**Background**

Builders of end-of-line packing plants need a floor-mounted palletizing robot arm that lifts sacks, crates and whole layers from a conveyor onto pallets. They add their own gripper and sell the finished cell, so the arm must suit many layouts without changes. Their customers run it in several shifts.

**Goals**

- Carry 180 kg at the tool flange, gripper included, with its centre up to 100 mm off the flange's axis, plus 50 kg of valves and hoses on the arm.
- Reach 3,195 mm from the base's turning axis to the tool's axis.
- Keep the load level while it travels, and turn it about the vertical at 242°/s.
- Swing about the base at 105°/s and through more than a full turn, so that no pallet place is lost.
- Leave a clear passage of at least 50 mm through the tool flange for hoses.
- Hold the load if the power fails.
- Weigh no more than 1,250 kg, and be carried by a fork truck with forks up to 150 x 60 mm.

**Constraints**

- Tool flange to ISO 9409-1-125-6-M10; M24 anchors in a concrete floor.
- 400 V three-phase supply. The drives and the safety circuit stand in a separate cabinet.
- Dusty halls up to 45 °C that are hosed down; electrics and gear oil protected to IP65.
- 600 arms a year. This is a mid-priced machine: cost matters, but a stopped packing line costs the user more.
- The maker is a foundry and machine shop. It can't make motors or precision gear units, and the volume doesn't pay for permanent metal moulds.

The designer's answer:

**What 3,195 mm asks of each joint**

The load only has to travel, stay level and turn about the vertical. That takes a turning base (A1), a shoulder (A2), an elbow (A3), a levelling joint at the wrist (A5) and a turning flange (A6). A roll axis in the forearm would add weight and do nothing here.

Levelling can come from parallelogram rods or from a motor. Rods need no motor at A5, but they bring two long links and their greased pivots, and they limit how far the arm folds. The load's moment about A5 is only 180 x 9.81 x 0.38 m = 671 N m, which a small motor holds. I take the motor, and the controller sets A5 against A2 and A3.

The shoulder sits 350 mm ahead of the base axis, so that part of the reach puts no moment on A2. The link arm is 1,350 mm long, the forearm 1,220 mm, and the flange lies 280 mm beyond A5. With the link arm 85° forward and the forearm level, the reach is 350 + 1,350 sin 85° + 1,220 + 280 = 3,195 mm.

There the payload alone puts 180 x 9.81 x 2.945 m = 5,200 N m on A2. With the arm's own weight and the 50 kg I estimate 10,800 N m. The elbow holds about 4,100 N m and A5 about 760 N m.

**Carrying the arm's weight**

A2's reducer is rated at 5,400 N m, half of what hangs on it, so the shoulder needs a counterbalance. Steel springs could do it. To end at 33 kN and rise by only 31 N/mm they must store 33,400² / (2 x 31.3) N mm = 17.8 kJ, which is about 90 kg of wire at a shear stress of 700 N/mm². A hydraulic cylinder on gas accumulators is far lighter.

The bore is 54 mm and the rod 32 mm, so oil acts on 1,486 mm². At 176 bar that pulls with 26 kN. The rod's eye sits 205 mm behind A2 and the rear pivot on the column. Upright, the pull passes 24 mm from A2 and gives only about 600 N m; leaning far either way draws the rod out. Fully forward it has moved 230 mm and pushed 0.34 l into two 1 l accumulators. I reckon with 225 bar there: 33.4 kN on a 198 mm lever gives about 6,600 N m and leaves about 4,200 N m for A2.

After a fast stroke at 55 °C I estimate 315 bar, still to be tested. A bursting disc opens at 350 bar, which puts 212 N/mm² in the tube's 4.9 mm wall just behind its O-ring; S355 yields at 355, but fatigue isn't worked out yet.

**Joints that are their own bearings**

Each link hangs from one side of its joint. I could fit separate main bearings and a plain gearbox, but two-stage cycloidal reducers already contain a preloaded pair of large bearings, so case and carrier bolt straight to the links. They are bought, as are the servo motors.

| Axis | Ratio | Motor speed, rpm | Lasting torque, N m | Held at worst, N m |
|---|---|---|---|---|
| A1 | 219.6 | 3,840 | 3,900 | – |
| A2 | 235.4 | 4,200 | 5,400 | 4,200 |
| A3 | 241.6 | 4,590 | 3,100 | 4,100 |
| A5 | 125.7 | 3,620 | 1,180 | 760 |
| A6 | 78.6 | 3,170 | 700 | – |

The motors run to 4,600 rpm, so A3 sets the limit. A1 to A3 each have the same 27 N m motor, and A5 and A6 each a smaller one of 11 N m.

A1 and A6 are hollow, with steel sleeves of 80 and 60 mm bore, for the harness at the base and the user's hoses at the flange.

Spigots centre the reducers, and the screws carry the torque by friction. A5's carrier is the tightest: nine M10 screws at 43.8 kN, with friction of 0.15 on a 62 mm radius, hold 3,670 N m against a peak of 2,950. That needs class 12.9, not named in the model yet, and at least 35.3 kN in each after tightening, to be tested. One diamond pin on each side only clocks the unit; its lands leave it free toward the axis, so pin and spigot don't fight over tolerances.

**More than a full turn**

A fixed stop 30 mm wide and a lug 60 mm wide, meeting at a radius of 276 mm, would cost about 19°, leaving ±170°. So the stop slides. The lug pushes it along a slot in the base, up to 76 mm from the middle, and the arm comes to rest at 186° either way; the controller stops at 185°.

**Iron below the elbow, aluminium beyond it**

A kilogram at the wrist costs A2 about 25 N m, so forearm and wrist housing are aluminium A356. Base, column and link arm are ductile iron, which is stiff and cheap where weight matters less. Welded boxes would need much fitting at 600 a year, while sand patterns pay and allow hollow, curved links. Nominal walls are 15 mm in the column, 12 in the link arm and 14 in the forearm. Machined faces get 3 mm of stock. Heavy bosses beside thin walls need their own risers or chills, which must be proved on first castings.

Smaller steel pieces are turned, milled, or laser-cut and bent. Input pinions are case-hardened 16MnCr5.

**Harness**

Power and data enter at a panel behind the base and rise through the A1 sleeve into the column's open well. From there a 32 mm conduit climbs inside the link arm, loops over the elbow and continues as a 24 mm conduit to the wrist. A box on the column's tail reads the five resolvers, so only one data cable goes down to the base. Earth leads run to base, column and link arm; forearm and wrist are earthed through their motors' flanges.

**Putting it together**

The A1 reducer goes under the column, and both are lowered onto the base and screwed from beneath its deck. Changing that reducer therefore means lifting the robot off its anchors. How long that stops a line must be timed. Link arm, forearm and wrist follow in turn, then the counterbalance, boxes and harness. Every motor comes off from outside with four screws, once its joint is supported.

**Check against the brief**

- Payload: the motors hold it at the worst pose, but as a lasting load it is missed at A3. Whenever the forearm is level, at any reach, A3 carries 4,100 N m against its reducer's life rating of 3,100, though only 53 % of its 7,750 N m peak. The arm returns without its load, but over several shifts I can't count on that: before release A3 needs a reducer with a life rating of at least 4,100 N m, and reducer life is still to be tested on real cycles. The castings' fatigue and the reducers' tilting moments must be worked out too.
- Reach: met, 3,195 mm.
- Level load: met while the forearm points between 60° up and 130° down, which is A5's range. A5 turns at 173°/s, so A2 and A3 together may tilt the forearm no faster than that.
- Speeds: the gearing gives 105°/s at the base and 242°/s at the flange within the motors' limit; acceleration under full load is to be tested.
- Swing: met, 370°.
- Hose passage: met, 60 mm against 50.
- Power failure: met. A2's brake holds 60 x 235 = 14,100 N m, enough even without the counterbalance; A3's holds 14,500 and A5's 3,000.
- Mass: met, 1,093 kg of 1,250.
- Forks: the openings, 177 x 68 mm, take the forks; the arm must be folded back first, so that its weight lies between the pockets, but that pose and the pockets' strength have yet to be worked out.
- Flange and anchors: met in size. Six M10 threads lie on a 125 mm circle, and the base has eleven holes for M24; the anchors' pull in a fast stop must be calculated.
- Supply: met, 400 V.
- Heat: 315 bar is an estimate only a tenth below the disc's 350; to be tested, with the disc's tolerance. The makers must confirm the motors' and reducers' torque at 45 °C.
- IP65: sealed at the oil rooms, box and plugs, to be tested. The connector housing and the column's well are open and drain. The motors must be ordered to IP65.
- Cost: not costed; needs quotes before release.

Two weak spots remain. The A1 stop is steel on steel and meant for the drive's peak torque, 35 kN at 276 mm, which stem and lug must still be shown to bear; but at full speed and reach the payload alone brings 0.5 x 180 x 5.86² = 3.1 kJ, and 9,750 N m would need 18° to absorb that, which steel can't give. Before release the safety circuit must watch A1's angle and speed and halt the arm short of the stop, and this must be tested at full speed, load and reach. The mastering cartridges are in place, but the notches they sense still have to be added. The model still has the A3 reducer rated at 3,100 N m, and lacks both the safety circuit's watch on A1 and these notches.

design.py (build123d, millimetres) builds the pieces and their assembly, and ends with product, the parts list, where each made piece names the folder of its shop programs. Part 1 of 4:

FILE: design.py
"""Five-axis palletizing robot: 180 kg, reach 3195 mm. The arm points to -x; the motors stand out toward -y."""

from functools import cache
from math import acos, atan2, cos, degrees, hypot, pi, radians, sin, sqrt, tan
from typing import NamedTuple

from build123d import *


# ---------------------------------------------------------------- axes
SHOULDER_OUT, SHOULDER_UP = 350, 675
LINK_LENGTH, FOREARM_LENGTH = 1350, 1220
FLANGE_OUT, FLANGE_DOWN = 280, 250
SHOULDER = Vector(-SHOULDER_OUT, 0, SHOULDER_UP)
ELBOW = SHOULDER + (0, 0, LINK_LENGTH)
WRIST = ELBOW + (-FOREARM_LENGTH, 0, 0)
TOOL = WRIST + (-FLANGE_OUT, 0, -FLANGE_DOWN)

# ---------------------------------------------------------------- shop sizes
STOCK = 3  # cast on every machined face
LEAD_IN = 1  # chamfer at the mouth of every seat
PLAY = 0.05  # on the radius of what runs, and on the diameter of a spigot
DRAFT = 1.2  # degrees
PRINT = 40  # by which a cored room runs on past its opening
# ISO 4762 cap screws and their holes: pitch, head, key, clearance hole, counterbore
METRIC = {3: (0.5, 5.5, 2.5, 3.4, 6.5), 4: (0.7, 7, 3, 4.5, 8), 5: (0.8, 8.5, 4, 5.5, 10), 6: (1, 10, 5, 6.6, 11), 8: (1.25, 13, 6, 9, 15),
          10: (1.5, 16, 8, 11, 18), 12: (1.75, 18, 10, 13.5, 20), 16: (2, 24, 14, 17.5, 26)}
SQUEEZED = 0.8  # what is left of an O-ring's cord in its seat
CLINCH = {4: (5.4, 7.9, 2), 5: (6.4, 8.7, 2), 6: (8.7, 11, 4)}  # self-clinching nuts: hole, body, height
UP = (Align.CENTER, Align.CENTER, Align.MIN)
DOWN = (Align.CENTER, Align.CENTER, Align.MAX)


# ---------------------------------------------------------------- drives
class Circle_of_screws(NamedTuple):
    count: int
    across: float
    size: int
    length: int
    first: float  # degrees


class Reducer(NamedTuple):
    """A two-stage cycloidal reducer. Its z runs from the carrier's mounting face to the crank gears."""
    name: str
    torque: int
    carrier: float  # diameters
    body: float
    flange: float
    bore: float
    spigot: float  # heights: the carrier's nose, the case's start, its flange, the whole
    case_from: float
    flange_from: float
    flange_to: float
    length: float
    pins: int
    pin_circle: float
    pin: float
    eccentric: float
    journal: float
    module: float
    input_teeth: int
    crank_teeth: int
    gear_width: float
    carrier_screws: Circle_of_screws
    case_screws: Circle_of_screws
    dowel: int
    sleeve: float = 0  # hollow ones: the cable sleeve, and the centre gear's bearings and large wheel
    centre_bearing: tuple = ()
    wheel: tuple = ()  # module, teeth, width, the motor pinion's teeth


R1 = Reducer("A1", 3900, 340, 400, 470, 96, 6, 12, 36, 119, 128, 52, 360, 12, 2.4, 44, 2, 72, 48, 18,
             Circle_of_screws(18, 290, 16, 60, 0), Circle_of_screws(20, 440, 12, 90, 9), 12, 90, (100, 125, 13), (2.5, 117, 24, 19))
R2 = Reducer("A2", 5400, 300, 350, 400, 60, 6, 12, 26, 54, 135, 52, 310, 10, 2, 44, 1.5, 19, 86, 18,
             Circle_of_screws(12, 230, 16, 45, 0), Circle_of_screws(32, 374, 12, 50, 0), 12)
R3 = Reducer("A3", 3100, 240, 276, 316, 58, 6, 12, 40, 100, 120, 52, 244, 8, 1.6, 38, 1.5, 17, 79, 16,
             Circle_of_screws(18, 172, 12, 45, 0), Circle_of_screws(32, 297, 10, 80, 0), 10)
R5 = Reducer("A5", 1600, 156, 178, 212, 38, 5, 9, 26, 64, 88, 40, 156, 7, 1.3, 22, 1, 21, 66, 12,
             Circle_of_screws(12, 124, 10, 35, 0), Circle_of_screws(20, 196, 8, 55, 9), 8)
R6 = Reducer("A6", 700, 154, 184, 216, 68, 4, 7, 7, 55, 62, 40, 166, 6, 1.3, 16, 1, 78, 48, 12,
             Circle_of_screws(12, 125, 8, 20, 15), Circle_of_screws(16, 198, 6, 50, 11), 6, 65, (75, 95, 10), (2, 89, 16, 29))
REDUCERS = (R1, R2, R3, R5, R6)
FACE_RING = {R2: (80, 3), R3: (80, 3), R5: (50, 2)}  # O-rings under the carriers: bore, cord
SLEEVE_CORD = {R1: 3.55, R6: 1.8}  # O-rings between sleeve and carrier
WASHER = {R3: (13, 20, 2), R5: (10.5, 18, 1.6)}  # ISO 7092, where the carrier's screws bear on aluminium
NOSE_STEP = 10  # the carrier's spigot is this much smaller than the carrier
DOWEL_PRESS, DOWEL_PLAY, DOWEL_LAND, DOWEL_FLANK = 0.02, 0.1, 0.2, 30  # diamond pins: shank over size, head under it, the lands' share of it, degrees
DOWEL_DEEPER, DOWEL_SHORT = 2, 0.5  # the shank and its hole are this much longer than wide; the head ends this far from the floor of its hole
GEAR_GAP = 2
BACKLASH = 0.1  # of the module, taken off each wheel


class Motor(NamedTuple):
    """An AC servo motor. Its z runs from the flange face to the resolver's cap."""
    flange: float
    corners: float  # across the flange's clipped corners
    flange_thick: float
    front: float  # across the flats of the winding's housing, and its length
    front_length: float
    rear: float
    rear_length: float
    cap: tuple  # foot, crown, height
    spigot: float
    screws: Circle_of_screws
    shaft: float
    shaft_length: float
    key: tuple  # DIN 6885: width, the shaft's axis to the key's top, length
    stator: tuple  # outside, bore
    bearing: tuple
    sockets: tuple  # the height of the power and the resolver socket, and half their distance
    hub: float  # of the pinion


LARGE = Motor(190, 236, 16, 166, 160, 142, 246, (122, 80, 12), 130, Circle_of_screws(4, 215, 12, 35, 45), 32, 58, (10, 19, 45), (150, 92), (40, 80, 18), (165, 24), 52)
SMALL = Motor(116, 150, 12, 110, 196, 114, 208, (104, 68, 20), 95, Circle_of_screws(4, 130, 8, 25, 45), 19, 40, (6, 12, 32), (94, 56), (25, 52, 15), (172, 20), 34)
SPIGOT_HEIGHT, SPIGOT_CORD = 3.5, 2
SOCKET_THREAD, SOCKET_HEIGHT = 23, 20  # M23 x 1 motor connectors
PLUG_ELBOW, PLUG_LENGTH = 36, 80

# Where the faces of each joint lie, along its axis
A1_CARRIER_Z, A1_MOTOR_Z, A1_MOTOR_TURN = 226, 512, -90
A2_CARRIER_Y, A2_MOTOR_Y = 10, -25
A3_CARRIER_Y, A3_MOTOR_Y = 85, 50
A5_CARRIER_Y, A5_MOTOR_Y = 24, -2
FLANGE_THICK, A6_MOTOR_UP, A6_MOTOR_BEARING, A6_MOTOR_TURN = 15, 163, -72, -58

# ---------------------------------------------------------------- base
PLATE_HALF, FOOT_HALF, FOOT_DIAGONAL, FOOT_FROM, PLATE_UNDER, PLATE_TOP = 354, 377, 433, 215, 10, 24
ANCHOR_DIAGONAL, ANCHOR_PITCH, ANCHOR_HOLE = 780, 67, 26  # for M24 anchors
LOCATOR_RADIUS, LOCATOR_ASIDE, LOCATOR_HOLE = 408, 30, 16
CONE = [(350, PLATE_TOP), (295, 48), (245, 98), (213, 160), (204, 205)]  # radius, height
BELL = [(309, PLATE_UNDER), (275, 36), (226, 88), (192, 155), (178, 193)]  # inside the cone
BASE_DECK_Z = 196  # the seat of the carrier's screws
TOWER_HALF, TOWER_FROM, TOWER_REAR, TOWER_TOP, TOWER_CLEAR = 168, 110, 350, 315, 241
LUG_WAY = (330, 229, 280)  # radius, floor and roof of the passage for the stop lug
TUNNEL, TOWER_ROOM = (230, 130, 116), (296, 150, 22)  # the cable way: width, height and middle of its mouth; width, height and rear wall of its room
POCKET_X, POCKET_Y, POCKET_PAD_Z = 195, 322, 45
POCKET_FRAME, POCKET_WINDOW, POCKET_TOP, POCKET_NECK = (220, 116), (177, 68), 161, 124
POCKET_PLATE, POCKET_BEND, POCKET_FOOT, POCKET_SCREWS = 15, 25, 100, (76, 36)
STOP_X, STOP_TRAVEL, STOP_STEM, STOP_HEAD, STOP_LOW = 276, 76, (36, 30), (52, 80, 12), 258  # the long head keeps the stop from tipping
STOP_COVER, STOP_COVER_SCREWS = (96, 270, 6), (37, 112)
LUG_REACH, LUG_WIDTH, LUG_PLATE, LUG_HEIGHT = 312, 60, 17, 31
LUG_SPIGOT = (19.6, 6)  # across, high: two of them stand in the ring's counterbores and take the blow
SHEET, SHEET_BEND = 3, 3
HOUSING_TOP_X, HOUSING_FOOT_X, HOUSING_BOTTOM = 462, 494, 30
HOUSING_FRONT_LIP, HOUSING_REAR_LIP, HOUSING_SCREW_Z = 46, 24, (98, 226)

# ---------------------------------------------------------------- column
COLUMN_WALL = 15
COLUMN_FOOT = [(235, 396), (222, 418), (160, 450)]  # radius, height
# The hood round the A2 motor: side outlines (x, z) at four depths y
HOOD = {19: [(-530, 675), (-477, 802), (-350, 855), (-222, 806), (-115, 715), (15, 600), (122, 450), (0, 385), (-200, 376), (-345, 456), (-477, 542)],
        -50: [(-547, 675), (-489, 814), (-350, 872), (-217, 827), (-112, 731), (17, 606), (121, 450), (0, 387), (-200, 376), (-342, 440), (-482, 526)],
        -145: [(-526, 685), (-480, 818), (-348, 881), (-215, 835), (-111, 736), (15, 606), (117, 450), (0, 392), (-195, 388), (-335, 456), (-466, 544)],
        -250: [(-420, 700), (-404, 810), (-332, 878), (-215, 830), (-114, 730), (8, 599), (108, 450), (0, 408), (-180, 414), (-300, 480), (-386, 588)]}
CHEEK = [(-600, -92), (-520, -136), (-350, -195), (-137, -234), (0, -240), (160, -224)]  # the hood's outer face, in plan
WINDOW = [(-503, 694), (-481, 784), (-422, 840), (-348, 848), (-268, 794), (-194, 688), (-152, 575), (-200, 529), (-302, 517), (-408, 535), (-474, 595)]
CHEEK_BOSSES, CHEEK_BOSS_Y = [(-117, 580), (-21, 584), (-117, 472), (-21, 476)], -248
HOOD_NECK = (183, -26, -44, 100, 215)  # the waist beside the A2 reducer: radius, y where it ends and runs out, degrees round A2
HOOD_FLUTES, FLUTE_RADIUS = [(89, 222, 240), (192, 222, 228)], 42  # degrees round A2; how far its axis is from A2 at the reducer and at the cheek
# The tub that holds the A1 motor: x, near side, far side, bottom, rim
TUB = [(-300, -120, 90, 430, 640), (-210, -158, 135, 378, 716), (-100, -166, 148, 368, 696), (0, -168, 148, 368, 678), (100, -170, 148, 372, 665), (195, -172, 148, 390, 660),
       (300, -168, 148, 418, 658), (400, -150, 148, 466, 655), (465, -114, 144, 510, 652), (500, -62, 132, 566, 646)]
WELL = [(-130, -80), (60, -140), (322, -150), (338, 122), (60, 134), (-90, 110)]
WELL_FLOOR_Z, SLEEVE_BOSS, PINION_ROOM = 426, (160, 450), 70
DRAIN_HOLE, DRAIN_DEPTH, DRAIN_OUT, DRAIN_LEAN = 12, 24, 244, 35  # from below into the two gutters of the well
DRAINS = [(160, 382), (0, 395)]  # degrees round A1, height of the mouth
LINK_CLEAR = 224  # radius round A2 that the link arm's foot sweeps
HARNESS_PORT, PORT_FACE_Y = (-100, 476, 46), 145  # x, z, diameter
EAR_CLEAR = (268, -70, 131)  # radius, degrees round A2 and y from which the link arm's fork sweeps
A2_BOSS, A2_WEB_Y = 296, -3
A2_BLOCK, A2_REAR_STOP = (257, 280), -19  # degrees round A2: the block for the front buffer, the ledge for the rear one
COLUMN_EAR = (142, -252, 384, 402)
RIM_BOSS, RIM_SCALLOP = (322, -124, 668), (402, -151, 624)

# ---------------------------------------------------------------- link arm, from A2
LINK_WALL = 12
# height, half width, inner face, widest line, outer face, half the inner flat, half the outer flat
LINK = [(-110, 168, 10, 110, 370, 110, 96), (-30, 196, 10, 124, 392, 116, 106), (60, 200, 10, 156, 408, 104, 112), (160, 187, 34, 200, 417, 72, 110), (250, 168, 96, 230, 418, 50, 103), (320, 158, 130, 240, 416, 46, 98),
        (410, 151, 143, 239, 413, 44, 93), (650, 135, 146, 232, 400, 44, 90), (1000, 127, 140, 228, 374, 44, 88), (1130, 137, 156, 226, 362, 50, 92), (1240, 151, 176, 228, 352, 80, 98),
        (LINK_LENGTH, 160, 178, 230, 342, 130, 104)]
LINK_DRUM = [(212, 88), (198, 118), (192, 160), (172, 182)]  # radius, y
LINK_ARCH = (-130, 210)  # middle and radius of the arch over the drum
FOOT_SLOPE = [(150, -125), (430, 40)]  # y, height
HEAD_OPENING, HEAD_FLOOR_Y = [(0, 120), (-128, 84)], 240  # two circles below A3: middle, radius
HEAD_SLOPE = [(246, 165), (380, -230)]  # y, height above A3
HORN_RADIUS, HORN_Y, HORN_ENDS = 252, 104, (38, 165)  # the rim that carries the A2 buffers
A3_LEDGE = (168, 208, 239, 251, 114)  # what the A3 buffers meet: radii, degrees round A3, and its end
LINK_PADS = [(190, 423), (1070, 371)]  # height, face
LINK_GROOVE = (630, 404, -4, 380, 36, 13)  # the lens in the outer face: height and y of its middle, tilt, half length, half width, half depth

# ---------------------------------------------------------------- forearm, from A3
FOREARM_WALL = 14
# x, near side, far side, bottom, top
FOREARM = [(0, -100, 94, -168, 168), (-150, -92, 98, -160, 168), (-300, -62, 118, -140, 160), (-540, -14, 162, -129, 134), (-780, 24, 198, -124, 126),
           (-1020, 44, 207, -125, 118), (-1130, 48, 196, -126, 121), (-FOREARM_LENGTH, 50, 182, -126, 126)]
MOTOR_RECESS = (244, 276)  # across its floor and its rim
TOP_PADS, TOP_PAD, TOP_PAD_Y, TOP_PAD_Z, TOP_PAD_PITCH = (56, -320), (30, 96), 18, 182, 64
SIDE_PADS = [(-545, 52, 166), (-545, -42, 168), (-495, 6, 163), (-975, 52, 212), (-975, -42, 212), (-1012, 6, 214)]  # x, z, face
SIDE_PAD = 36
NOSE_ROOM_Y, NOSE_PLUG_Y = 150, 170
NOSE_HOLES = [(-1090, 0, 104)]  # x, z, diameter
HATCH = (-280, -5, 128, (116, 150), 70, (44, 52))  # x, z, face, plate, opening, screws
ELBOW_LUGS, ELBOW_LUG_RADIUS, ELBOW_LUG_Y = (-5, 160), 186, 150
NOSE_SCALLOP = [(178, 30), (150, 62), (114, 85)]  # radius round A5, y

# ---------------------------------------------------------------- wrist housing, from A5
WRIST_BARREL, WRIST_RECESS = [(103, 32), (101, 0), (92, -72)], (154, 168)
NECK = [(44, -68, 24, -100, -10), (-10, -88, 26, -126, -5), (-65, -104, 26, -146, -5), (-120, -122, 30, -162, -50), (-180, -140, 50, -173, -96), (-235, -138, 70, -176, -114)]
NECK_WALL, NECK_CORE_HOLE = 16, (-110, -42, 50)  # the neck is a box, with a hole in its floor for the core: x, y, diameter
NECK_BLEND = [(-72, -90, (-125, -66)), (20, -100, (-135, -67))]  # from the barrel into the neck's roof: y, x on the barrel, x and z on the roof
NECK_BLEND_RADIUS, NECK_BLEND_ROOT = 90, (-80, -36)
HEAD = [(111, 67), (109, 105), (101, 140)]  # radius, height above the flange
ROOF_RELIEF = (62, 16)  # cored out of the roof round the bearing: radius, depth
HEAD_SLOT = (-56, 36, 72)  # x, y, length
A6_BULGE, A6_PINION_ROOM, A6_PAD = 90, 70, 120
FLANGE_ACROSS, TOOL_CIRCLE, TOOL_PILOT, PILOT_DEPTH, TOOL_SCREW, CLEAR_BORE = 160, 125, 80, 8, 10, 60  # ISO 9409-1-125-6-M10

# ---------------------------------------------------------------- counterbalance: x runs from the rear pivot to the rod's eye
BALANCE_Y, REAR_PIVOT, CRANK_ARM = 217, (445, 605), 205
PIN, PIN_BEARING, EYE_WIDTH, PIN_SEAT, PIN_SHANK = 35, (62, 36), 35, 60, 32
PRESS, BEARING_PRESS = 0.07, 0.04  # interference of the rear pin's shank and the rod's bush; of the bearings in the eyes, bored to P7
REAR_EYE, ROD_EYE, EYE_NECK = 130, 84, 75
PIN_PLATE, PIN_PLATE_SCREWS, PIN_HEAD_SCREWS = (72, 6), 9, 27
CYLINDER_BORE, CYLINDER_TUBE, ROD = 54, 72, 32
TUBE_FROM, TUBE_TO, TUBE_THREAD, TUBE_NOSE = 97, 404, (68, 26), (59, 5.5)  # M68 x 2
TUBE_PILOT = (64, 10)  # the O-ring's bore, under the thread's core so that the ring passes the crests: across, deep
SEAL_LEAD, SEAL_KEEPER, SEAL_SLACK = 3, (2, 3), 1  # the length of a seal's lead-in; height and width of the rim that closes its groove
BACK_UP, ROD_BUSH, PISTON_RING = 1.4, (36, 20), (2.5, 4)  # the back-up ring's width; the bush's outside and length; the O-ring's cord and its seat's depth
WIPER = (40, 4, 7)  # steel-cased: outside, the width of its case, and over its lip
STUD = (24, 26)  # M24 x 2 on the rod and the cap
CAP_ACROSS, HEAD_ACROSS, HEAD_END, HEAD_FLAT = 84, 92, 460, 41
PISTON_FROM, PISTON_LENGTH, SEAL_SECTION = 101, 42, (5, 7)
OIL_PORT_X, OIL_WAY, STEM_END, STEM_TOP, STEM_WIDTH, STEM_SCREWS = 412, 6, 442, 88, 44, (431, 12)
ACCUMULATOR, ACCUMULATOR_PORT, ACCUMULATOR_TILT, GAUGE_UP = (122, 165), (392, 65), 22, 72
BOOT_LENGTH, BOOT_SEAT, STRETCH = 52, 60, 1.3  # what rubber gives on its seat

# ---------------------------------------------------------------- electronics and harness
BOX, BOX_WALL, BOX_HEIGHT, LID_HEIGHT, GASKET, LID_SCREWS = 148, 5, 66, 15, 1, 66
GLANDS = [(-54, 21 * k - 52.5) for k in range(6)]  # under the box
BOARD, BOARD_MIDDLE, BOARD_UP, BOARD_HOLES, BOARD_THICK = (80, 118), 14, 25, (24, 34), 1.6
SOCKET_IN, SOCKET_PEGS = 7.8, (4.32, 2.35)  # Micro-Fit 3.0: its first row of pins from the edge, and its pegs from that row
MEMORY, MEMORY_UP, MEMORY_HOLES = (26, 44), 6, 17
MAIN_CONDUIT, ARM_CONDUIT, WRIST_CONDUIT, POWER_CABLE, WRIST_CABLE, SIGNAL_CABLE = 28, 32, 24, 11, 9, 7
HOLDER_FOOT, HOLDER_RIM, HOLDER_WIDTH = 6, 5, 20
EARTH_LEAD, TERMINAL_PALM, LOCK_WASHER = 5, 1.5, 2  # 6 mm2


# ================================================================ tools of the trade
def polar(radius, angle):
    return radius * cos(radians(angle)), radius * sin(radians(angle))


def toward(origin, z, x=None):
    """The plane at origin whose z points along z."""
    return Plane(origin, x_dir=x or ((1, 0, 0) if abs(Vector(z).normalized().X) < 0.9 else (0, 1, 0)), z_dir=z)


def flipped(plane, height=0):
    """The plane at that height, looking back."""
    return toward(plane.offset(height).origin, -plane.z_dir, plane.x_dir)


def on(plane, points, height=0):
    """A plane at each of the points."""
    return [toward(plane.from_local_coords((x, y, height)), plane.z_dir, plane.x_dir) for x, y in points]


def side_plane(y, x=0, z=0):
    """Sketches here have the product's x and z; its normal points to -y."""
    return Plane((x, y, z), x_dir=(1, 0, 0), z_dir=(0, -1, 0))


def turned(profile, plane=Plane.XY):
    """The solid of revolution of (radius, height) corners."""
    with BuildPart() as part:
        with BuildSketch(Plane(plane.origin, x_dir=plane.x_dir, z_dir=-plane.y_dir)):
            with BuildLine():
                Polyline(*profile, close=True)
            make_face()
        revolve(axis=Axis(plane.origin, plane.z_dir))
    return part.part


def stepped(steps, plane=Plane.XY):
    """A round solid from (diameter, from, to) steps."""
    return turned([(0, steps[0][1]), *((d / 2, z) for d, *ends in steps for z in ends), (0, steps[-1][2])], plane)


def ring(bore, outside, low, high):
    return turned([(bore / 2, low), (outside / 2, low), (outside / 2, high), (bore / 2, high)])


def crowned(corners, crowns, radius):
    """A section through corners (anticlockwise): each side bulges by its crown, a share of its length, and the corners are rounded."""
    starts = [Vector(p) for p in corners]
    ends = starts[1:] + starts[:1]
    peaks = [(a + b) / 2 + Vector((b - a).Y, (a - b).X) * 2 * crown for a, b, crown in zip(starts, ends, crowns)]
    near = lambda corner, peak: corner + (peak - corner).normalized() * min(radius, 0.6 * (peak - corner).length)
    edges = []
    for a, b, peak, following in zip(starts, ends, peaks, peaks[1:] + peaks[:1]):
        edges += [Edge.make_bezier(near(a, peak), peak, near(b, peak)), Edge.make_bezier(near(b, peak), b, near(b, following))]
    return Face(Wire(edges))


def eased(rows, count):
    """Rows at even steps, on curves that pass through the given rows and never overshoot them."""
    steps = [hypot(b[0] - a[0], max(abs(v - u) for u, v in zip(a[1:], b[1:]))) for a, b in zip(rows, rows[1:])]
    rates = [[(v - u) / h for u, v in zip(a, b)] for a, b, h in zip(rows, rows[1:], steps)]
    slopes = [rates[0], *([2 * p * q / (p + q) if p * q > 0 else 0 for p, q in zip(a, b)] for a, b in zip(rates, rates[1:])), rates[-1]]
    out = []
    for i in range(count):
        s, k = i * sum(steps) / (count - 1), 0
        while k < len(steps) - 1 and s > steps[k]:
            s, k = s - steps[k], k + 1
        t, h = s / steps[k], steps[k]
        out.append([(1 + 2 * t) * (1 - t) ** 2 * a + t * (1 - t) ** 2 * h * p + t * t * (3 - 2 * t) * b + t * t * (t - 1) * h * q
                    for a, b, p, q in zip(rows[k], rows[k + 1], slopes[k], slopes[k + 1])])
    return out


def lofted(sections):
    with BuildPart() as part:
        loft(sections)
    return part.part


def closed_curve(points, inset=0):
    """The face inside a smooth curve through the points, drawn in by inset."""
    points = [Vector(p) for p in points]
    around = list(zip(points[-1:] + points[:-1], points, points[1:] + points[:1]))
    hand = 1 if sum(p.cross(b).Z for _, p, b in around) > 0 else -1
    moved = [p + Vector((a - b).Y, (b - a).X).normalized() * inset * hand for a, p, b in around]
    ways = [(b - a).normalized() for a, b in zip(moved[-1:] + moved[:-1], moved[1:] + moved[:1])]
    spans = zip(moved, moved[1:] + moved[:1], ways, ways[1:] + ways[:1])
    return Face(Wire([Edge.make_bezier(a, a + u * 0.35 * (b - a).length, b - v * 0.35 * (b - a).length, b) for a, b, u, v in spans]))


def prism(face, plane, height, draft=0):
    with BuildPart() as part:
        if draft:
            loft([plane * face, plane.offset(height) * Face(face.outer_wire().offset_2d(-height * tan(radians(draft))))], ruled=True)
        else:
            extrude(plane * face, amount=height, dir=plane.z_dir)
    return part.part


def gear_outline(module, teeth):
    """Involute teeth of 20 degrees, the first on +x."""
    pitch = module * teeth / 2
    base, tip, root = pitch * cos(radians(20)), pitch + module, pitch - 1.25 * module
    involute = lambda r: tan(acos(min(base / r, 1))) - acos(min(base / r, 1))
    half = lambda r: degrees((pi / 2 - BACKLASH) / teeth + involute(pitch) - involute(r))
    low = max(base, root)
    radii = (low, (2 * low + tip) / 3, tip)
    edges = []
    for k in range(teeth):
        at, following = 360 * k / teeth, 360 * (k + 1) / teeth
        rise, fall = [polar(r, at - half(r)) for r in radii], [polar(r, at + half(r)) for r in radii[::-1]]
        floor = [fall[2], *([polar(root, at + half(low)), polar(root, following - half(low))] if low > root else []), polar(low, following - half(low))]
        edges += [Edge.make_three_point_arc(*rise), Edge.make_line(rise[2], fall[0]), Edge.make_three_point_arc(*fall), *map(Edge.make_line, floor, floor[1:])]
    return Face(Wire(edges))


# ---------------------------------------------------------------- what is machined on a casting; each plane's z points at the tool
class Seat(NamedTuple):
    """A round floor at the plane, with a wall of that depth; fit: it centres a spigot, and has a lead-in."""
    floor: Plane
    across: float
    depth: float
    fit: bool = False


class Flat(NamedTuple):
    floor: Plane
    length: float
    width: float
    depth: float = 2 * STOCK
    corner: float = 10


class Drilled(NamedTuple):
    """Holes at the planes. pitch: tapped to that depth; reamed: for a pin, with a lead-in."""
    mouths: list
    across: float
    depth: float
    pitch: float = 0
    reamed: bool = False


def tapped(mouths, size, depth, pitch=None):
    return Drilled(mouths, size, depth, pitch or METRIC[size][0])


def gauge_threads(mouths):
    """M8 x 1, for the mastering cartridges."""
    return tapped(mouths, 8, 9.5, 1)


def earth_thread(mouth, depth=11):
    return tapped([mouth], 8, depth)


def cutters(feature):
    if isinstance(feature, Seat):
        r, depth = feature.across / 2, feature.depth
        wall = [(r, depth - LEAD_IN), (r + LEAD_IN, depth), (r + LEAD_IN, depth + 0.5)] if feature.fit else [(r, depth)]
        return [turned([(0, 0), (r, 0), *wall, (0, wall[-1][1])], feature.floor)]
    if isinstance(feature, Flat):
        with BuildSketch() as outline:
            RectangleRounded(feature.length, feature.width, feature.corner)
        return [prism(outline.face(), feature.floor, feature.depth)]
    r, depth = feature.across / 2, feature.depth
    core, drilled = r - feature.pitch / 2, depth + 3 * feature.pitch
    wall = [(r, -depth), (core, -depth), (core, -drilled)] if feature.pitch else [(r, -depth)]
    mouth = [(r + LEAD_IN / 2, 0.5), (r + LEAD_IN / 2, 0), (r, -LEAD_IN / 2)] if feature.reamed else [(r, 0.5)]
    hole = turned([(0, 0.5), *mouth, *wall, (0, -drilled - 0.6 * core)])
    return [mouth.location * hole for mouth in feature.mouths]


def machined(casting, features):
    with BuildPart() as part:
        add(casting)
        add([cutter for feature in features if not isinstance(feature, Drilled) for cutter in cutters(feature)], mode=Mode.SUBTRACT)
        add([cutter for feature in features if isinstance(feature, Drilled) for cutter in cutters(feature)], mode=Mode.SUBTRACT)
    return part.part


def cast(outside, rooms):
    with BuildPart() as part:
        add(outside)
        for room in rooms:
            add(room, mode=Mode.SUBTRACT)
    return part.part


# ================================================================ the joints' frames and bolt circles
def centre_distance(r):
    """From a hollow reducer's axis to its motor's."""
    return r.wheel[0] * (r.wheel[1] + r.wheel[3]) / 2


def crank_radius(r):
    return r.module * (r.input_teeth + r.crank_teeth) / 2


REDUCER_AT = {R1: Plane.XY.offset(A1_CARRIER_Z), R2: toward(SHOULDER + (0, A2_CARRIER_Y, 0), (0, 1, 0)), R3: toward(ELBOW + (0, A3_CARRIER_Y, 0), (0, 1, 0)),
              R5: toward(WRIST + (0, A5_CARRIER_Y, 0), (0, 1, 0)), R6: toward(TOOL + (0, 0, FLANGE_THICK), (0, 0, 1))}
# A motor's x points to its sockets
MOTOR_AT = {R1: toward((centre_distance(R1), 0, A1_MOTOR_Z), (0, 0, 1), polar(1, A1_MOTOR_TURN)), R2: toward(SHOULDER + (0, A2_MOTOR_Y, 0), (0, -1, 0), (1, 0, 0)),
            R3: toward(ELBOW + (0, A3_MOTOR_Y, 0), (0, -1, 0), (-1, 0, 0)), R5: toward(WRIST + (0, A5_MOTOR_Y, 0), (0, -1, 0), (0, 0, 1)),
            R6: toward(TOOL + (*polar(centre_distance(R6), A6_MOTOR_BEARING), A6_MOTOR_UP), (0, 0, 1), polar(1, A6_MOTOR_TURN))}
MOTOR_OF = {R1: LARGE, R2: LARGE, R3: LARGE, R5: SMALL, R6: SMALL}
CRANK_ANGLES = (0, 120, 240)


def spots(circle):
    return [polar(circle.across / 2, circle.first + 360 * k / circle.count) for k in range(circle.count)]


def carrier_spots(r):
    """The carrier's screws leave out the places where a crankshaft stands."""
    free = (r.journal + r.carrier_screws.size) / 2 + 3
    return [(x, y) for x, y in spots(r.carrier_screws) if all(hypot(x - u, y - v) > free for u, v in (polar(crank_radius(r), a) for a in CRANK_ANGLES))]


def carrier_dowel(r):
    """Half way between two cranks, and clear of the screws and the motor's spigot."""
    return polar({R1: 118, R2: 82, R3: 58, R5: 33, R6: 46}[r], 180)


def case_dowel(r):
    return polar(r.case_screws.across / 2, r.case_screws.first + 180 / r.case_screws.count)


def carrier_seat(r, wall, origin, sunk=True):
    """What the link under the carrier gets: the seats of spigot and O-ring, the dowel's hole, and the screws' holes through a wall of that thickness."""
    at, size = toward(REDUCER_AT[r].origin - origin, REDUCER_AT[r].z_dir), r.carrier_screws.size
    _, washer, thick = WASHER.get(r, (0, 0, 0))
    depth = (size + 1 + thick) * sunk
    heads = [flipped(p, depth - wall) for p in on(at, carrier_spots(r))]
    rings = [Seat(at.offset(-SQUEEZED * cord), bore + 2 * cord, cord) for bore, cord in ([FACE_RING[r]] if r in FACE_RING else [])]
    return [Seat(at, r.carrier - NOSE_STEP, r.spigot, True), *rings, Drilled(on(at, [carrier_dowel(r)]), r.dowel, r.dowel + DOWEL_DEEPER, reamed=True),
            *(Seat(p, max(METRIC[size][4], washer + 1), depth + 2 * STOCK) for p in heads if sunk), Drilled(heads, METRIC[size][3], wall - depth + 1)]


def case_seat(r, face, pilot, origin, depth=2 * STOCK):
    """What the link on the case gets: a face of that diameter, the pilot of that depth, the dowel's hole and the threads."""
    at, screws = toward(REDUCER_AT[r].origin - origin, REDUCER_AT[r].z_dir), r.case_screws
    mouths = lambda points: [flipped(p) for p in on(at, points, r.flange_to)]
    return [Seat(flipped(at, r.flange_to), face, depth), Seat(flipped(at, r.flange_to + pilot), r.body, pilot, True),
            tapped(mouths(spots(screws)), screws.size, screws.length - case_grip(r) + 3), Drilled(mouths([case_dowel(r)]), r.dowel, r.dowel + DOWEL_DEEPER, reamed=True)]


def case_grip(r):
    """The length of case under a screw's head; on A1 and A6 the heads are sunk."""
    return r.flange_to - r.flange_from - {R1: 13, R6: 9}.get(r, 0)


def motor_seat(r, origin):
    at, motor = toward(MOTOR_AT[r].origin - origin, MOTOR_AT[r].z_dir, MOTOR_AT[r].x_dir), MOTOR_OF[r]
    depth = SPIGOT_HEIGHT + SQUEEZED * SPIGOT_CORD  # an O-ring lies under the spigot
    return [Seat(at, motor.corners + 2, 2 * STOCK), Seat(at.offset(-depth), motor.spigot, depth, True),
            tapped(on(at, spots(motor.screws)), motor.screws.size, motor.screws.length - motor.flange_thick + 3)]


def wheel_from(r):
    """The height at which a centre gear's large wheel begins."""
    return r.length + r.gear_width + 3 * GEAR_GAP


def roof_height(r):
    return wheel_from(r) + r.wheel[2] + 2 * GEAR_GAP


SLEEVE_SEAL = {R1: (110, 12), R6: (85, 10)}  # DIN 3760 shaft seals: outside, width


def centre_seats(r, origin, top):
    """The centre gear's upper bearing and the sleeve's seal, in the roof over a hollow reducer."""
    at, (_, bearing, width), (seal, seal_width) = toward(REDUCER_AT[r].origin - origin, (0, 0, 1)), r.centre_bearing, SLEEVE_SEAL[r]
    roof = roof_height(r)
    return [Seat(flipped(at, roof), bearing + 24, 2 * STOCK), Seat(flipped(at, roof + width), bearing, width, True),
            Seat(flipped(at, roof + width + seal_width + 1), seal, seal_width + 1, True), Seat(flipped(at, top + STOCK + 1), r.sleeve + 2, top + STOCK - roof - width - seal_width)]


# ================================================================ castings
def sector(inner, outer, start, end):
    with BuildSketch() as outline:
        with BuildLine():
            middle = (start + end) / 2
            ThreePointArc(polar(outer, start), polar(outer, middle), polar(outer, end))
            ThreePointArc(polar(inner, start), polar(inner, middle), polar(inner, end))
            Line(polar(inner, start), polar(outer, start))
            Line(polar(inner, end), polar(outer, end))
        make_face()
    return outline.face()


def rounded_polygon(corners, radius):
    with BuildSketch() as outline:
        with BuildLine():
            Polyline(*corners, close=True)
        make_face()
        fillet(outline.vertices(), radius)
    return outline.face()


def rounded_box(length, width, radius):
    with BuildSketch() as outline:
        RectangleRounded(length, width, radius)
    return outline.face()


def flared(curve, closing):
    """The solid of revolution whose wall is a smooth curve, closed by straight lines."""
    with BuildPart() as part:
        with BuildSketch(Plane.XZ):
            with BuildLine():
                Spline(*curve)
                Polyline(curve[-1], *closing, curve[0])
            make_face()
        revolve(axis=Axis.Z)
    return part.part


def holder_spots(conduit):
    return [(side * (conduit / 2 + HOLDER_RIM + 7), 0) for side in (-1, 1)]


def plug_seats(mouths, wall, depth=2 * STOCK):
    """Spot faces and M18 x 1.5 threads for oil plugs, through a wall of that thickness."""
    return [*(Seat(mouth, 26, depth) for mouth in mouths), Drilled(mouths, 16.5, wall), tapped(mouths, 18, 14, 1.5)]


def quarter_turns(points):
    return [Vector(p).rotate(Axis.Z, a) for a in (0, 90, 180, 270) for p in points]


# ---------------------------------------------------------------- base
FOOT_CORNER = FOOT_DIAGONAL * sqrt(2) - FOOT_HALF
POCKET_PLACES = [Pos(sx * POCKET_X, sy * POCKET_Y, POCKET_PAD_Z) * Rot(0, 0, 90 + 90 * sx) for sx in (-1, 1) for sy in (-1, 1)]
POCKET_SCREWS_AT = [Plane(place * Pos(POCKET_SCREWS[0], side * POCKET_SCREWS[1])) for place in POCKET_PLACES for side in (-1, 1)]
POCKET_PADS = [Plane(place * Pos(POCKET_SCREWS[0] - 6, 0)) for place in POCKET_PLACES]
TOWER_TOP_AT, BASE_EARTH_AT = Plane((STOP_X, 0, TOWER_TOP)), toward((TOWER_REAR, 70, 212), (1, 0, 0))
STOP_COVER_SPOTS = [(sx * STOP_COVER_SCREWS[0], sy * STOP_COVER_SCREWS[1]) for sx in (-1, 1) for sy in (-1, 1)]
HOUSING_SCREWS_AT = [toward((TOWER_REAR, side * (TOWER_HALF - HOUSING_FRONT_LIP + 10), z), (1, 0, 0)) for side in (-1, 1) for z in HOUSING_SCREW_Z]


@cache
def base_outside():
    top = A1_CARRIER_Z + R1.spigot + STOCK
    with BuildPart() as part:
        corner = [(PLATE_HALF, FOOT_FROM - 60), (FOOT_HALF, FOOT_FROM - 25), (FOOT_HALF, FOOT_CORNER), (FOOT_CORNER, FOOT_HALF), (FOOT_FROM - 25, FOOT_HALF), (FOOT_FROM - 60, PLATE_HALF)]
        plate = rounded_polygon(quarter_turns(corner), 25)
        loft([Pos(0, 0, z) * Face(plate.outer_wire().offset_2d(-inset)) for z, inset in ((PLATE_UNDER, 0.1), (PLATE_TOP - 3, 0.4), (PLATE_TOP, 3))], ruled=True)
        foot = [(FOOT_HALF - 2, FOOT_FROM - 20), (FOOT_HALF - 2, FOOT_CORNER - 1), (FOOT_CORNER - 1, FOOT_HALF - 2), (FOOT_FROM - 20, FOOT_HALF - 2), (FOOT_FROM - 45, FOOT_HALF - 60), (FOOT_HALF - 60, FOOT_FROM - 45)]
        with PolarLocations(0, 4):
            add(prism(rounded_polygon(foot, 20), flipped(Plane.XY, PLATE_UNDER), PLATE_UNDER + STOCK, 2 * DRAFT).rotate(Axis.Z, 90))
        add(flared(CONE, [(CONE[-1][0] - 1, top), (0, top), (0, PLATE_TOP - 5), (CONE[0][0], PLATE_TOP - 5)]))
        tower = [(TOWER_FROM, -TOWER_HALF), (TOWER_REAR, -TOWER_HALF), (TOWER_REAR, TOWER_HALF), (TOWER_FROM, TOWER_HALF)]
        block = prism(rounded_polygon(tower, 5), Plane.XY.offset(PLATE_TOP - 5), TOWER_TOP + STOCK - PLATE_TOP + 5)
        add(block - stepped([(2 * TOWER_CLEAR, LUG_WAY[1] - 6, 400)]))
        for pad in POCKET_PADS:
            add(prism(rounded_box(56, POCKET_NECK, 8), pad.offset(PLATE_UNDER - POCKET_PAD_Z), POCKET_PAD_Z + STOCK - PLATE_UNDER, DRAFT))
    return part.part


def base_rooms():
    with BuildPart() as bell:
        add(flared(BELL, [(R1.sleeve / 2 - 9, BELL[-1][1]), (R1.sleeve / 2 - 9, A1_CARRIER_Z + PRINT), (0, A1_CARRIER_Z + PRINT), (0, -PRINT), (BELL[0][0] - 3, -PRINT)]))
        add(prism(rounded_box(*TUNNEL[:2], 30), toward((60, 0, TUNNEL[2]), (1, 0, 0)), TOWER_REAR))
        add(prism(rounded_box(*TOWER_ROOM[:2], 24), toward((TOWER_FROM + 12, 0, TUNNEL[2]), (1, 0, 0)), TOWER_REAR - TOWER_ROOM[2] - TOWER_FROM - 12))
    radius, floor, roof = LUG_WAY
    with BuildPart() as lug_way:
        with BuildSketch(Plane.XZ.rotated((0, 0, -60))):
            with Locations((radius - 55, (floor + roof) / 2)):
                RectangleRounded(110, roof - floor, 14)
        revolve(axis=Axis.Z, revolution_arc=120)
    return [bell.part, lug_way.part]


def base_features():
    diagonal = lambda turn, radius, aside: toward(Vector(radius, aside, PLATE_TOP).rotate(Axis.Z, turn), (0, 0, 1))
    anchors = [diagonal(turn, ANCHOR_DIAGONAL / 2, k * ANCHOR_PITCH) for turn in (45, 135, 225, 315) for k in (-1, 0, 1) if k or turn != 225]
    feet = [toward(Vector(ANCHOR_DIAGONAL / 2 - 6, 0).rotate(Axis.Z, turn), (0, 0, -1), polar(1, turn)) for turn in (45, 135, 225, 315)]
    return [*(Flat(foot, 110, 290) for foot in feet), Flat(feet[2].offset(-PLATE_UNDER), 110, 60, PLATE_UNDER + 1),
            Seat(flipped(Plane.XY, BASE_DECK_Z), R1.carrier_screws.across + 36, 2 * STOCK),
            Seat(Plane.XY.offset(A1_CARRIER_Z + R1.spigot), 2 * CONE[-1][0] + 4, 2 * STOCK), *carrier_seat(R1, A1_CARRIER_Z - BASE_DECK_Z, Vector(), sunk=False),
            *(Flat(pad, 76, POCKET_NECK + 14, 32) for pad in POCKET_PADS), tapped(POCKET_SCREWS_AT, 12, 23),
            Flat(Plane((TOWER_REAR - 90, 0, TOWER_TOP)), 210, 2 * TOWER_HALF + 20), tapped(on(TOWER_TOP_AT, STOP_COVER_SPOTS), 8, 12), earth_thread(BASE_EARTH_AT),
            Flat(TOWER_TOP_AT.offset(-STOP_HEAD[2] - 0.5), STOP_HEAD[0] + 1, 2 * STOP_TRAVEL + STOP_HEAD[1] + 20, STOP_HEAD[2] + 1, 8),
            Flat(TOWER_TOP_AT.offset(LUG_WAY[2] - TOWER_TOP - 1), STOP_STEM[0] + 0.4, 2 * STOP_TRAVEL + STOP_STEM[1], TOWER_TOP - LUG_WAY[2], 8),
            tapped(HOUSING_SCREWS_AT, 8, 16), Drilled(anchors, ANCHOR_HOLE, PLATE_TOP + 1),
            Drilled([diagonal(225, LOCATOR_RADIUS, LOCATOR_ASIDE + 10), diagonal(135, LOCATOR_RADIUS, -LOCATOR_ASIDE)], LOCATOR_HOLE, PLATE_TOP + 1, reamed=True)]


def make_base():
    return machined(cast(base_outside(), base_rooms()), base_features())


# ---------------------------------------------------------------- column
COLUMN_FOOT_Z = A1_CARRIER_Z + R1.flange_to
PIVOT_FACE_Y = BALANCE_Y - PIN_BEARING[1] / 2
PIVOT_AT = toward((REAR_PIVOT[0], PIVOT_FACE_Y, REAR_PIVOT[1]), (0, 1, 0))
BOX_AT = Plane((362, 10, 690))  # the underside of the electronics box
BOX_FEET, BOX_DECK_Z = [(x, y) for x in (2, 56) for y in (-52, 52)], 664
WELL_CLAMP_AT, WELL_CLAMP_SPOTS = Plane((42, -152, 680)), [(-22, 0), (22, 0)]
COLUMN_PLUGS_AT = [Plane((20, side * 102, WELL_FLOOR_Z + 20)) for side in (-1, 1)]
COLUMN_EARTH_AT = Plane((-45, 88, WELL_FLOOR_Z))
DRAINS_AT = [toward((*polar(DRAIN_OUT, angle), z), Vector(polar(1, DRAIN_LEAN - 90)).rotate(Axis.X, 90).rotate(Axis.Z, angle)) for angle, z in DRAINS]
A1_GAUGE_AT = Plane((COLUMN_EAR[0] + 6, COLUMN_EAR[1] + 8, COLUMN_EAR[3]))


def hood(inset=0):
    depths = list(HOOD)
    with BuildPart() as part:
        loft([side_plane(y) * closed_curve(outline, inset) for y, outline in HOOD.items()])
        with BuildSketch(Plane.XY.offset(300)):
            with BuildLine():
                face = [(x, y + inset) for x, y in CHEEK]
                Spline(*face)
                limit = A2_WEB_Y if inset else depths[0] + 1
                Polyline(face[-1], (face[-1][0], limit), (face[0][0], limit), face[0])
            make_face()
        extrude(amount=700, mode=Mode.INTERSECT)
        if not inset:
            cheek = min(part.faces(), key=lambda f: f.center().Y)
            fillet(cheek.edges(), 14)
        for relief in hood_reliefs(inset):
            add(relief, mode=Mode.SUBTRACT)
    return part.part


def hood_reliefs(wall=0):
    """The waist and the two flutes, which are taken out of the hood."""
    radius, end, out, start, stop = HOOD_NECK
    with BuildPart() as waist:
        with BuildSketch(Plane(SHOULDER, x_dir=Vector(polar(1, start)).rotate(Axis.X, 90), z_dir=Vector(polar(1, start - 90)).rotate(Axis.X, 90))):
            Polygon((radius - wall, 30), (radius - wall, end - wall / 2), (radius + 22, out - 1.5 * wall), (radius + 22, 30), align=None)
        revolve(axis=Axis(SHOULDER, (0, -1, 0)), revolution_arc=stop - start)
    flutes = [[SHOULDER + Vector(polar(r, angle)).rotate(Axis.X, 90) + (0, y, 0) for r, y in ((near, 30), (far, -220))] for angle, near, far in HOOD_FLUTES]
    return [waist.part, *(stepped([(2 * (FLUTE_RADIUS + wall), 0, (b - a).length)], toward(a, b - a)) for a, b in flutes)]


def tub(wall=0):
    sections = []
    for x, near, far, bottom, rim in eased(TUB, 14):
        near, far, bottom, rim = near + wall, far - wall, bottom + 1.2 * wall, rim - wall
        sections.append(Plane.YZ.offset(x) * crowned([(0.78 * near, bottom), (0.86 * far, bottom), (far, rim - 3), (near, rim - 3)], (0.012, 0.025, 0.01, 0.055), 16))
    return lofted(sections)


@cache
def column_outside():
    with BuildPart() as part:
        add(tub())
        add(stepped([(2 * LINK_CLEAR, A2_CARRIER_Y + 4, 300)], toward(SHOULDER, (0, 1, 0))), mode=Mode.SUBTRACT)
        add(prism(sector(200, EAR_CLEAR[0], A2_REAR_STOP, 60), side_plane(200, SHOULDER.X, SHOULDER.Z), 158), mode=Mode.SUBTRACT)
        add(prism(sector(200, *EAR_CLEAR[:2], A2_REAR_STOP), side_plane(200, SHOULDER.X, SHOULDER.Z), 200 - EAR_CLEAR[2]), mode=Mode.SUBTRACT)
        add(hood())
        add(turned([(0, COLUMN_FOOT_Z - STOCK), (COLUMN_FOOT[0][0], COLUMN_FOOT_Z - STOCK), *COLUMN_FOOT, (0, COLUMN_FOOT[-1][1])]))
        add(turned([(0, -PIN_SEAT - 12), (42, -PIN_SEAT - 12), (33, STOCK), (0, STOCK)], PIVOT_AT))
        add(prism(sector(LINK_CLEAR - 4, HORN_RADIUS + 6, *A2_BLOCK), side_plane(HORN_Y, SHOULDER.X, SHOULDER.Z), HORN_Y + 40))
        x, y, low, high = COLUMN_EAR
        add(prism(rounded_polygon([(x - 110, y + 45), (x + 12, y - 28), (x + 62, y + 160), (x - 40, y + 160)], 16), Plane.XY.offset(low), high - low))
        for x, z in CHEEK_BOSSES:
            add(turned([(0, -25), (20, -25), (16, STOCK), (0, STOCK)], side_plane(CHEEK_BOSS_Y, x, z)))
        for x in sorted({x for x, _ in BOX_FEET}):
            add(prism(rounded_box(26, 140, 10), Plane(BOX_AT.origin + (x, 0, 640 - BOX_AT.origin.Z)), BOX_DECK_Z + STOCK - 640))
        add(prism(rounded_box(70, 28, 8), WELL_CLAMP_AT.offset(-40), 40 + STOCK))
        add(stepped([(34, -26, 0)], Plane(RIM_BOSS)))
    return part.part


def column_rooms():
    motor, roof = MOTOR_AT[R1], A1_CARRIER_Z + roof_height(R1) - STOCK
    with BuildPart() as inside:
        add(tub(COLUMN_WALL))
        split(bisect_by=Plane.YZ.offset(-240))
        split(bisect_by=Plane.YZ.offset(TUB[-1][0] - COLUMN_WALL - 4), keep=Keep.BOTTOM)
        add(stepped([(2 * (LINK_CLEAR + COLUMN_WALL), A2_WEB_Y, 300)], toward(SHOULDER, (0, 1, 0))), mode=Mode.SUBTRACT)
        for start, end, y in ((A2_REAR_STOP - 5, 65, 42), (EAR_CLEAR[1] - 5, A2_REAR_STOP, EAR_CLEAR[2])):
            add(prism(sector(200, EAR_CLEAR[0] + COLUMN_WALL, start, end), side_plane(200, SHOULDER.X, SHOULDER.Z), 200 - y + COLUMN_WALL), mode=Mode.SUBTRACT)
        add(hood(COLUMN_WALL))
        add(turned([(0, A2_MOTOR_Y - STOCK), (A2_BOSS / 2 - 8, A2_MOTOR_Y - STOCK), (A2_BOSS / 2 + 8, 0), (0, 0)], toward(SHOULDER, (0, 1, 0))), mode=Mode.SUBTRACT)
        add(stepped([(PIN + 30, -PIN_SEAT - 24, 0)], PIVOT_AT), mode=Mode.SUBTRACT)
        add(prism(rounded_polygon(WELL, 60), Plane.XY.offset(600), 220))
        add(prism(closed_curve(WINDOW), side_plane(-110), 190))
        add(stepped([(HARNESS_PORT[2], 60, 200)], toward((HARNESS_PORT[0], 0, HARNESS_PORT[1]), (0, 1, 0))))
        add(stepped([(R1.flange - 30, 300, WELL_FLOOR_Z), (SLEEVE_BOSS[0], WELL_FLOOR_Z, SLEEVE_BOSS[1])]), mode=Mode.SUBTRACT)
        add([stepped([(36, -30, STOCK)], plug) for plug in COLUMN_PLUGS_AT] + [stepped([(34, -28, 0)], Plane(RIM_BOSS)), stepped([(56, -12, 40)], Plane(RIM_SCALLOP))], mode=Mode.SUBTRACT)
        add(turned([(0, -140), (PINION_ROOM / 2 + 18, -140), (PINION_ROOM / 2 + 18, -52), (LARGE.corners / 2, -30), (LARGE.corners / 2, STOCK), (0, STOCK)], motor), mode=Mode.SUBTRACT)
    with BuildPart() as oil:
        add(stepped([(R1.body - 2 * STOCK, COLUMN_FOOT_Z - PRINT, roof), (R1.sleeve - 4, roof, SLEEVE_BOSS[1] + 1)]))
        add(stepped([(PINION_ROOM, roof - A1_MOTOR_Z - 34, STOCK + 1)], motor))
    shaft_way = stepped([(PINION_ROOM, A2_MOTOR_Y - STOCK - 1, A2_CARRIER_Y + PRINT)], toward(SHOULDER, (0, 1, 0)))
    return [inside.part, oil.part, shaft_way]

def column_features():
    here = Vector()
    return [*case_seat(R1, R1.flange + 10, 12, here), *centre_seats(R1, here, SLEEVE_BOSS[1] - A1_CARRIER_Z),
            Flat(MOTOR_AT[R1], LARGE.flange + 2, LARGE.flange + 2, corner=25), *motor_seat(R1, here)[1:],
            Seat(REDUCER_AT[R2].offset(R2.spigot), R2.body + 26, 2 * STOCK), *carrier_seat(R2, A2_CARRIER_Y - A2_MOTOR_Y, here), *motor_seat(R2, here),
            Seat(PIVOT_AT, 76, 2 * STOCK), Drilled([PIVOT_AT], PIN_SHANK, PIN_SEAT + 2, reamed=True),
            *(Seat(side_plane(CHEEK_BOSS_Y, x, z), 40, 2 * STOCK) for x, z in CHEEK_BOSSES), tapped([side_plane(CHEEK_BOSS_Y, x, z) for x, z in CHEEK_BOSSES], 10, 12),
            Flat(Plane(BOX_AT.origin + (30, 0, BOX_DECK_Z - BOX_AT.origin.Z)), 100, 156), tapped(on(BOX_AT, BOX_FEET, BOX_DECK_Z - BOX_AT.origin.Z), 6, 16),
            Flat(WELL_CLAMP_AT, 84, 42), tapped(on(WELL_CLAMP_AT, WELL_CLAMP_SPOTS), 6, 12), *plug_seats(COLUMN_PLUGS_AT, 42), gauge_threads([A1_GAUGE_AT]),
            tapped([Plane(RIM_BOSS)], 8, 10), earth_thread(COLUMN_EARTH_AT), Seat(Plane(RIM_SCALLOP), 36, 40), Drilled(DRAINS_AT, DRAIN_HOLE, DRAIN_DEPTH)]


def make_column():
    return machined(cast(column_outside(), column_rooms()), column_features())


# ---------------------------------------------------------------- link arm
LINK_FOOT_Y, LINK_HEAD_Y = A2_CARRIER_Y + R2.flange_to, A3_CARRIER_Y + R3.flange_to
ALONG_A2, ALONG_A3 = toward((0, 0, 0), (0, 1, 0)), toward((0, 0, LINK_LENGTH), (0, 1, 0))
EAR_Y = (BALANCE_Y - EYE_WIDTH / 2 - 3, BALANCE_Y + EYE_WIDTH / 2 + 3, 284)  # the fork for the rod's eye: its two cheeks, and its outer face
EAR_AT = toward((CRANK_ARM, EAR_Y[2], 0), (0, 1, 0))
LINK_HOLDERS_AT = [toward((0, LINK_DRUM[-1][1] + 8, 25), (0, 1, 0)), toward((0, HEAD_FLOOR_Y + 4, LINK_LENGTH - 60), (0, 1, 0))]
LINK_PLUGS_AT = [*on(ALONG_A2, [(-70, 100), (70, 100)], LINK_DRUM[-1][1] + 2), *on(ALONG_A3, [(-70, -50), (70, -50)], HEAD_FLOOR_Y + 2)]
LINK_EARTH_AT = on(ALONG_A3, [(48, 142)], HEAD_FLOOR_Y)[0]
A2_GAUGE_AT = toward(Vector(polar(HORN_RADIUS - 22, HORN_ENDS[0] + 10)).rotate(Axis.X, 90) + (0, LINK_FOOT_Y, 0), (0, -1, 0))
BUFFER_RADIUS = HORN_RADIUS - 19
A2_BUFFERS_AT = [toward((x, (LINK_FOOT_Y + HORN_Y) / 2, z), (way * -sin(radians(a)), 0, way * cos(radians(a))), (0, 1, 0))
                 for a, way in zip(HORN_ENDS, (-1, 1)) for x, z in [polar(BUFFER_RADIUS, a)]]


def link_section(row, wall=0):
    z, half, inner, widest, outer, inner_flat, outer_flat = row
    half, inner, outer, inner_flat, outer_flat = half - 1.25 * wall, inner + 1.1 * wall, outer - wall, inner_flat - 0.4 * wall, outer_flat - 0.7 * wall
    corners = [(-inner_flat, inner), (inner_flat, inner), (half, widest), (outer_flat, outer - 12), (-outer_flat, outer - 12), (-half, widest)]
    return Plane.XY.offset(z) * crowned(corners, (0.015, 0.05, 0.06, 0.065, 0.06, 0.05), 12)


def link_drum():
    return turned([(0, LINK_FOOT_Y - STOCK), (LINK_DRUM[0][0], LINK_FOOT_Y - STOCK), *LINK_DRUM, (0, LINK_DRUM[-1][1] + 4)], ALONG_A2)


def link_groove(wall=0):
    z, y, tilt, length, width, depth = LINK_GROOVE
    radius = (width ** 2 + depth ** 2) / (2 * depth)
    with BuildPart() as part:
        with BuildSketch(Plane.XZ):
            with BuildLine():
                ThreePointArc((radius - 2 * depth + wall, -length - 60), (radius + wall, 0), (radius - 2 * depth + wall, length + 60))
                Polyline((radius - 2 * depth + wall, length + 60), (0, length + 60), (0, -length - 60), (radius - 2 * depth + wall, -length - 60))
            make_face()
        revolve(axis=Axis.Z)
    return Pos(0, y + radius - depth, z) * Rot(-tilt, 0, 0) * part.part


def half_turn(section, axis, way):
    """Closes a link round its joint: the half of its last section on that side of the axis, turned through 180 degrees."""
    with BuildPart() as part:
        revolve(split(section, toward(axis.position, way), mode=Mode.PRIVATE).faces()[0], axis, 180)
    return part.part


@cache
def link_outside():
    with BuildPart() as part:
        loft([link_section(row) for row in eased(LINK, 20)])
        add(half_turn(link_section(LINK[-1]), Axis((0, 0, LINK_LENGTH), (0, -1, 0)), (1, 0, 0)))
        (y0, z0), (y1, z1) = HEAD_SLOPE
        with BuildSketch(Plane.YZ.offset(-250)):
            Polygon((y0, z0 + LINK_LENGTH), (y1, z1 + LINK_LENGTH), (y1 + 50, z1 + LINK_LENGTH), (y1 + 50, z0 + LINK_LENGTH), align=None)
        extrude(amount=500, dir=(1, 0, 0), mode=Mode.SUBTRACT)
        (y0, z0), (y1, z1) = FOOT_SLOPE
        with BuildSketch(Plane.YZ.offset(-250)):
            Polygon((y0, z0), (y1, z0), (y1, z1), align=None)
        extrude(amount=500, dir=(1, 0, 0), mode=Mode.SUBTRACT)
        split(bisect_by=side_plane(LINK_FOOT_Y - STOCK + 1), keep=Keep.BOTTOM)
        add(link_groove(), mode=Mode.SUBTRACT)
        add(stepped([(2 * LINK_ARCH[1], LINK_DRUM[2][1], 500)], toward((0, 0, LINK_ARCH[0]), (0, 1, 0))), mode=Mode.SUBTRACT)
        add(link_drum())
        add(stepped([(R3.flange + 6, LINK_HEAD_Y - STOCK, LINK_HEAD_Y + 30)], ALONG_A3))
        with BuildSketch(side_plane(HORN_Y)):
            with BuildLine():
                rear, front = HORN_ENDS
                Spline(polar(HORN_RADIUS, rear), polar(HORN_RADIUS - 8, rear + 16), polar(HORN_RADIUS - 28, 85), polar(HORN_RADIUS - 30, 125), polar(HORN_RADIUS - 16, front - 16), polar(HORN_RADIUS, front))
                Polyline(polar(HORN_RADIUS, front), polar(150, front), polar(150, rear), polar(HORN_RADIUS, rear))
            make_face()
        extrude(amount=HORN_Y - LINK_FOOT_Y + STOCK - 0.5, dir=(0, -1, 0))
        ear = rounded_polygon([(CRANK_ARM - 52, -48), (CRANK_ARM + 62, -48), (CRANK_ARM + 30, 70), (CRANK_ARM - 70, 210), (CRANK_ARM - 100, 70)], 44)
        add(prism(ear, side_plane(EAR_Y[2] + STOCK), EAR_Y[2] + STOCK - 135))
        add(prism(rounded_polygon([(-110, -100), (-150, -150), (-112, -184), (0, -184), (0, -100)], 12), side_plane(176), 50))
        add(prism(sector(150, R3.flange / 2 + 20, 118, 158), side_plane(LINK_HEAD_Y + 32, 0, LINK_LENGTH), 28))
        add(prism(sector(*A3_LEDGE[:4]), side_plane(A3_LEDGE[4], 0, LINK_LENGTH), A3_LEDGE[4] - LINK_HEAD_Y - 12))
        add(prism(rounded_box(84, 30, 8), LINK_HOLDERS_AT[0].offset(-12), 12 + STOCK))
        add([stepped([(38, -12, STOCK)], plug) for plug in LINK_PLUGS_AT[:2]])
        for z, face in LINK_PADS:
            add(prism(rounded_box(110, 44, 14), toward((0, face - 22, z), (0, 1, 0)), 22 + STOCK))
    return part.part


def link_rooms():
    with BuildPart() as inside:
        loft([link_section(row, LINK_WALL) for row in eased(LINK, 20)[:-1]])
        split(bisect_by=side_plane(LINK_FOOT_Y + 30), keep=Keep.BOTTOM)
        add(link_groove(LINK_WALL), mode=Mode.SUBTRACT)
        add(stepped([(2 * LINK_DRUM[0][0] + 4, 0, LINK_DRUM[-1][1] + 5)], ALONG_A2), mode=Mode.SUBTRACT)
        add(stepped([(R3.flange + 4, 0, HEAD_FLOOR_Y + 1)], ALONG_A3), mode=Mode.SUBTRACT)
        with Locations((CRANK_ARM + 40, 230, 40)):
            Box(200, 150, 260, mode=Mode.SUBTRACT)
        with BuildSketch(side_plane(HEAD_FLOOR_Y, 0, LINK_LENGTH)):
            (top, big), (low, small) = HEAD_OPENING
            lean = degrees(acos((big - small) / (top - low))) - 90
            with BuildLine():
                (x0, z0), (x1, z1) = polar(big, lean), polar(small, lean)
                ThreePointArc((x0, top + z0), (0, top + big), (-x0, top + z0))
                ThreePointArc((x1, low + z1), (0, low - small), (-x1, low + z1))
                Line((x0, top + z0), (x1, low + z1))
                Line((-x0, top + z0), (-x1, low + z1))
            make_face()
        extrude(amount=180, dir=(0, 1, 0))
        add([prism(rounded_box(84, 30, 8), holder.offset(-12), 12 + STOCK) for holder in LINK_HOLDERS_AT], mode=Mode.SUBTRACT)
        add([stepped([(38, -12, STOCK)], plug) for plug in LINK_PLUGS_AT[2:]], mode=Mode.SUBTRACT)
    foot = stepped([(R2.body - 2 * STOCK, LINK_FOOT_Y - PRINT, LINK_FOOT_Y + 34), (R2.body + 8, LINK_FOOT_Y + 34, A2_CARRIER_Y + R2.length + 3),
                    (2 * crank_radius(R2) + 150, A2_CARRIER_Y + R2.length + 3, A2_CARRIER_Y + R2.length + R2.gear_width + 7)], ALONG_A2)
    head = stepped([(R3.body - 2 * STOCK, LINK_HEAD_Y - PRINT, A3_CARRIER_Y + R3.length + R3.gear_width + 6)], ALONG_A3)
    fork = prism(rounded_polygon([(CRANK_ARM - 70, -140), (CRANK_ARM + 110, -140), (CRANK_ARM + 110, 130), (CRANK_ARM - 10, 130), (CRANK_ARM - 48, 40)], 20), side_plane(EAR_Y[1]), EAR_Y[1] - EAR_Y[0])
    return [inside.part, foot, head, fork]
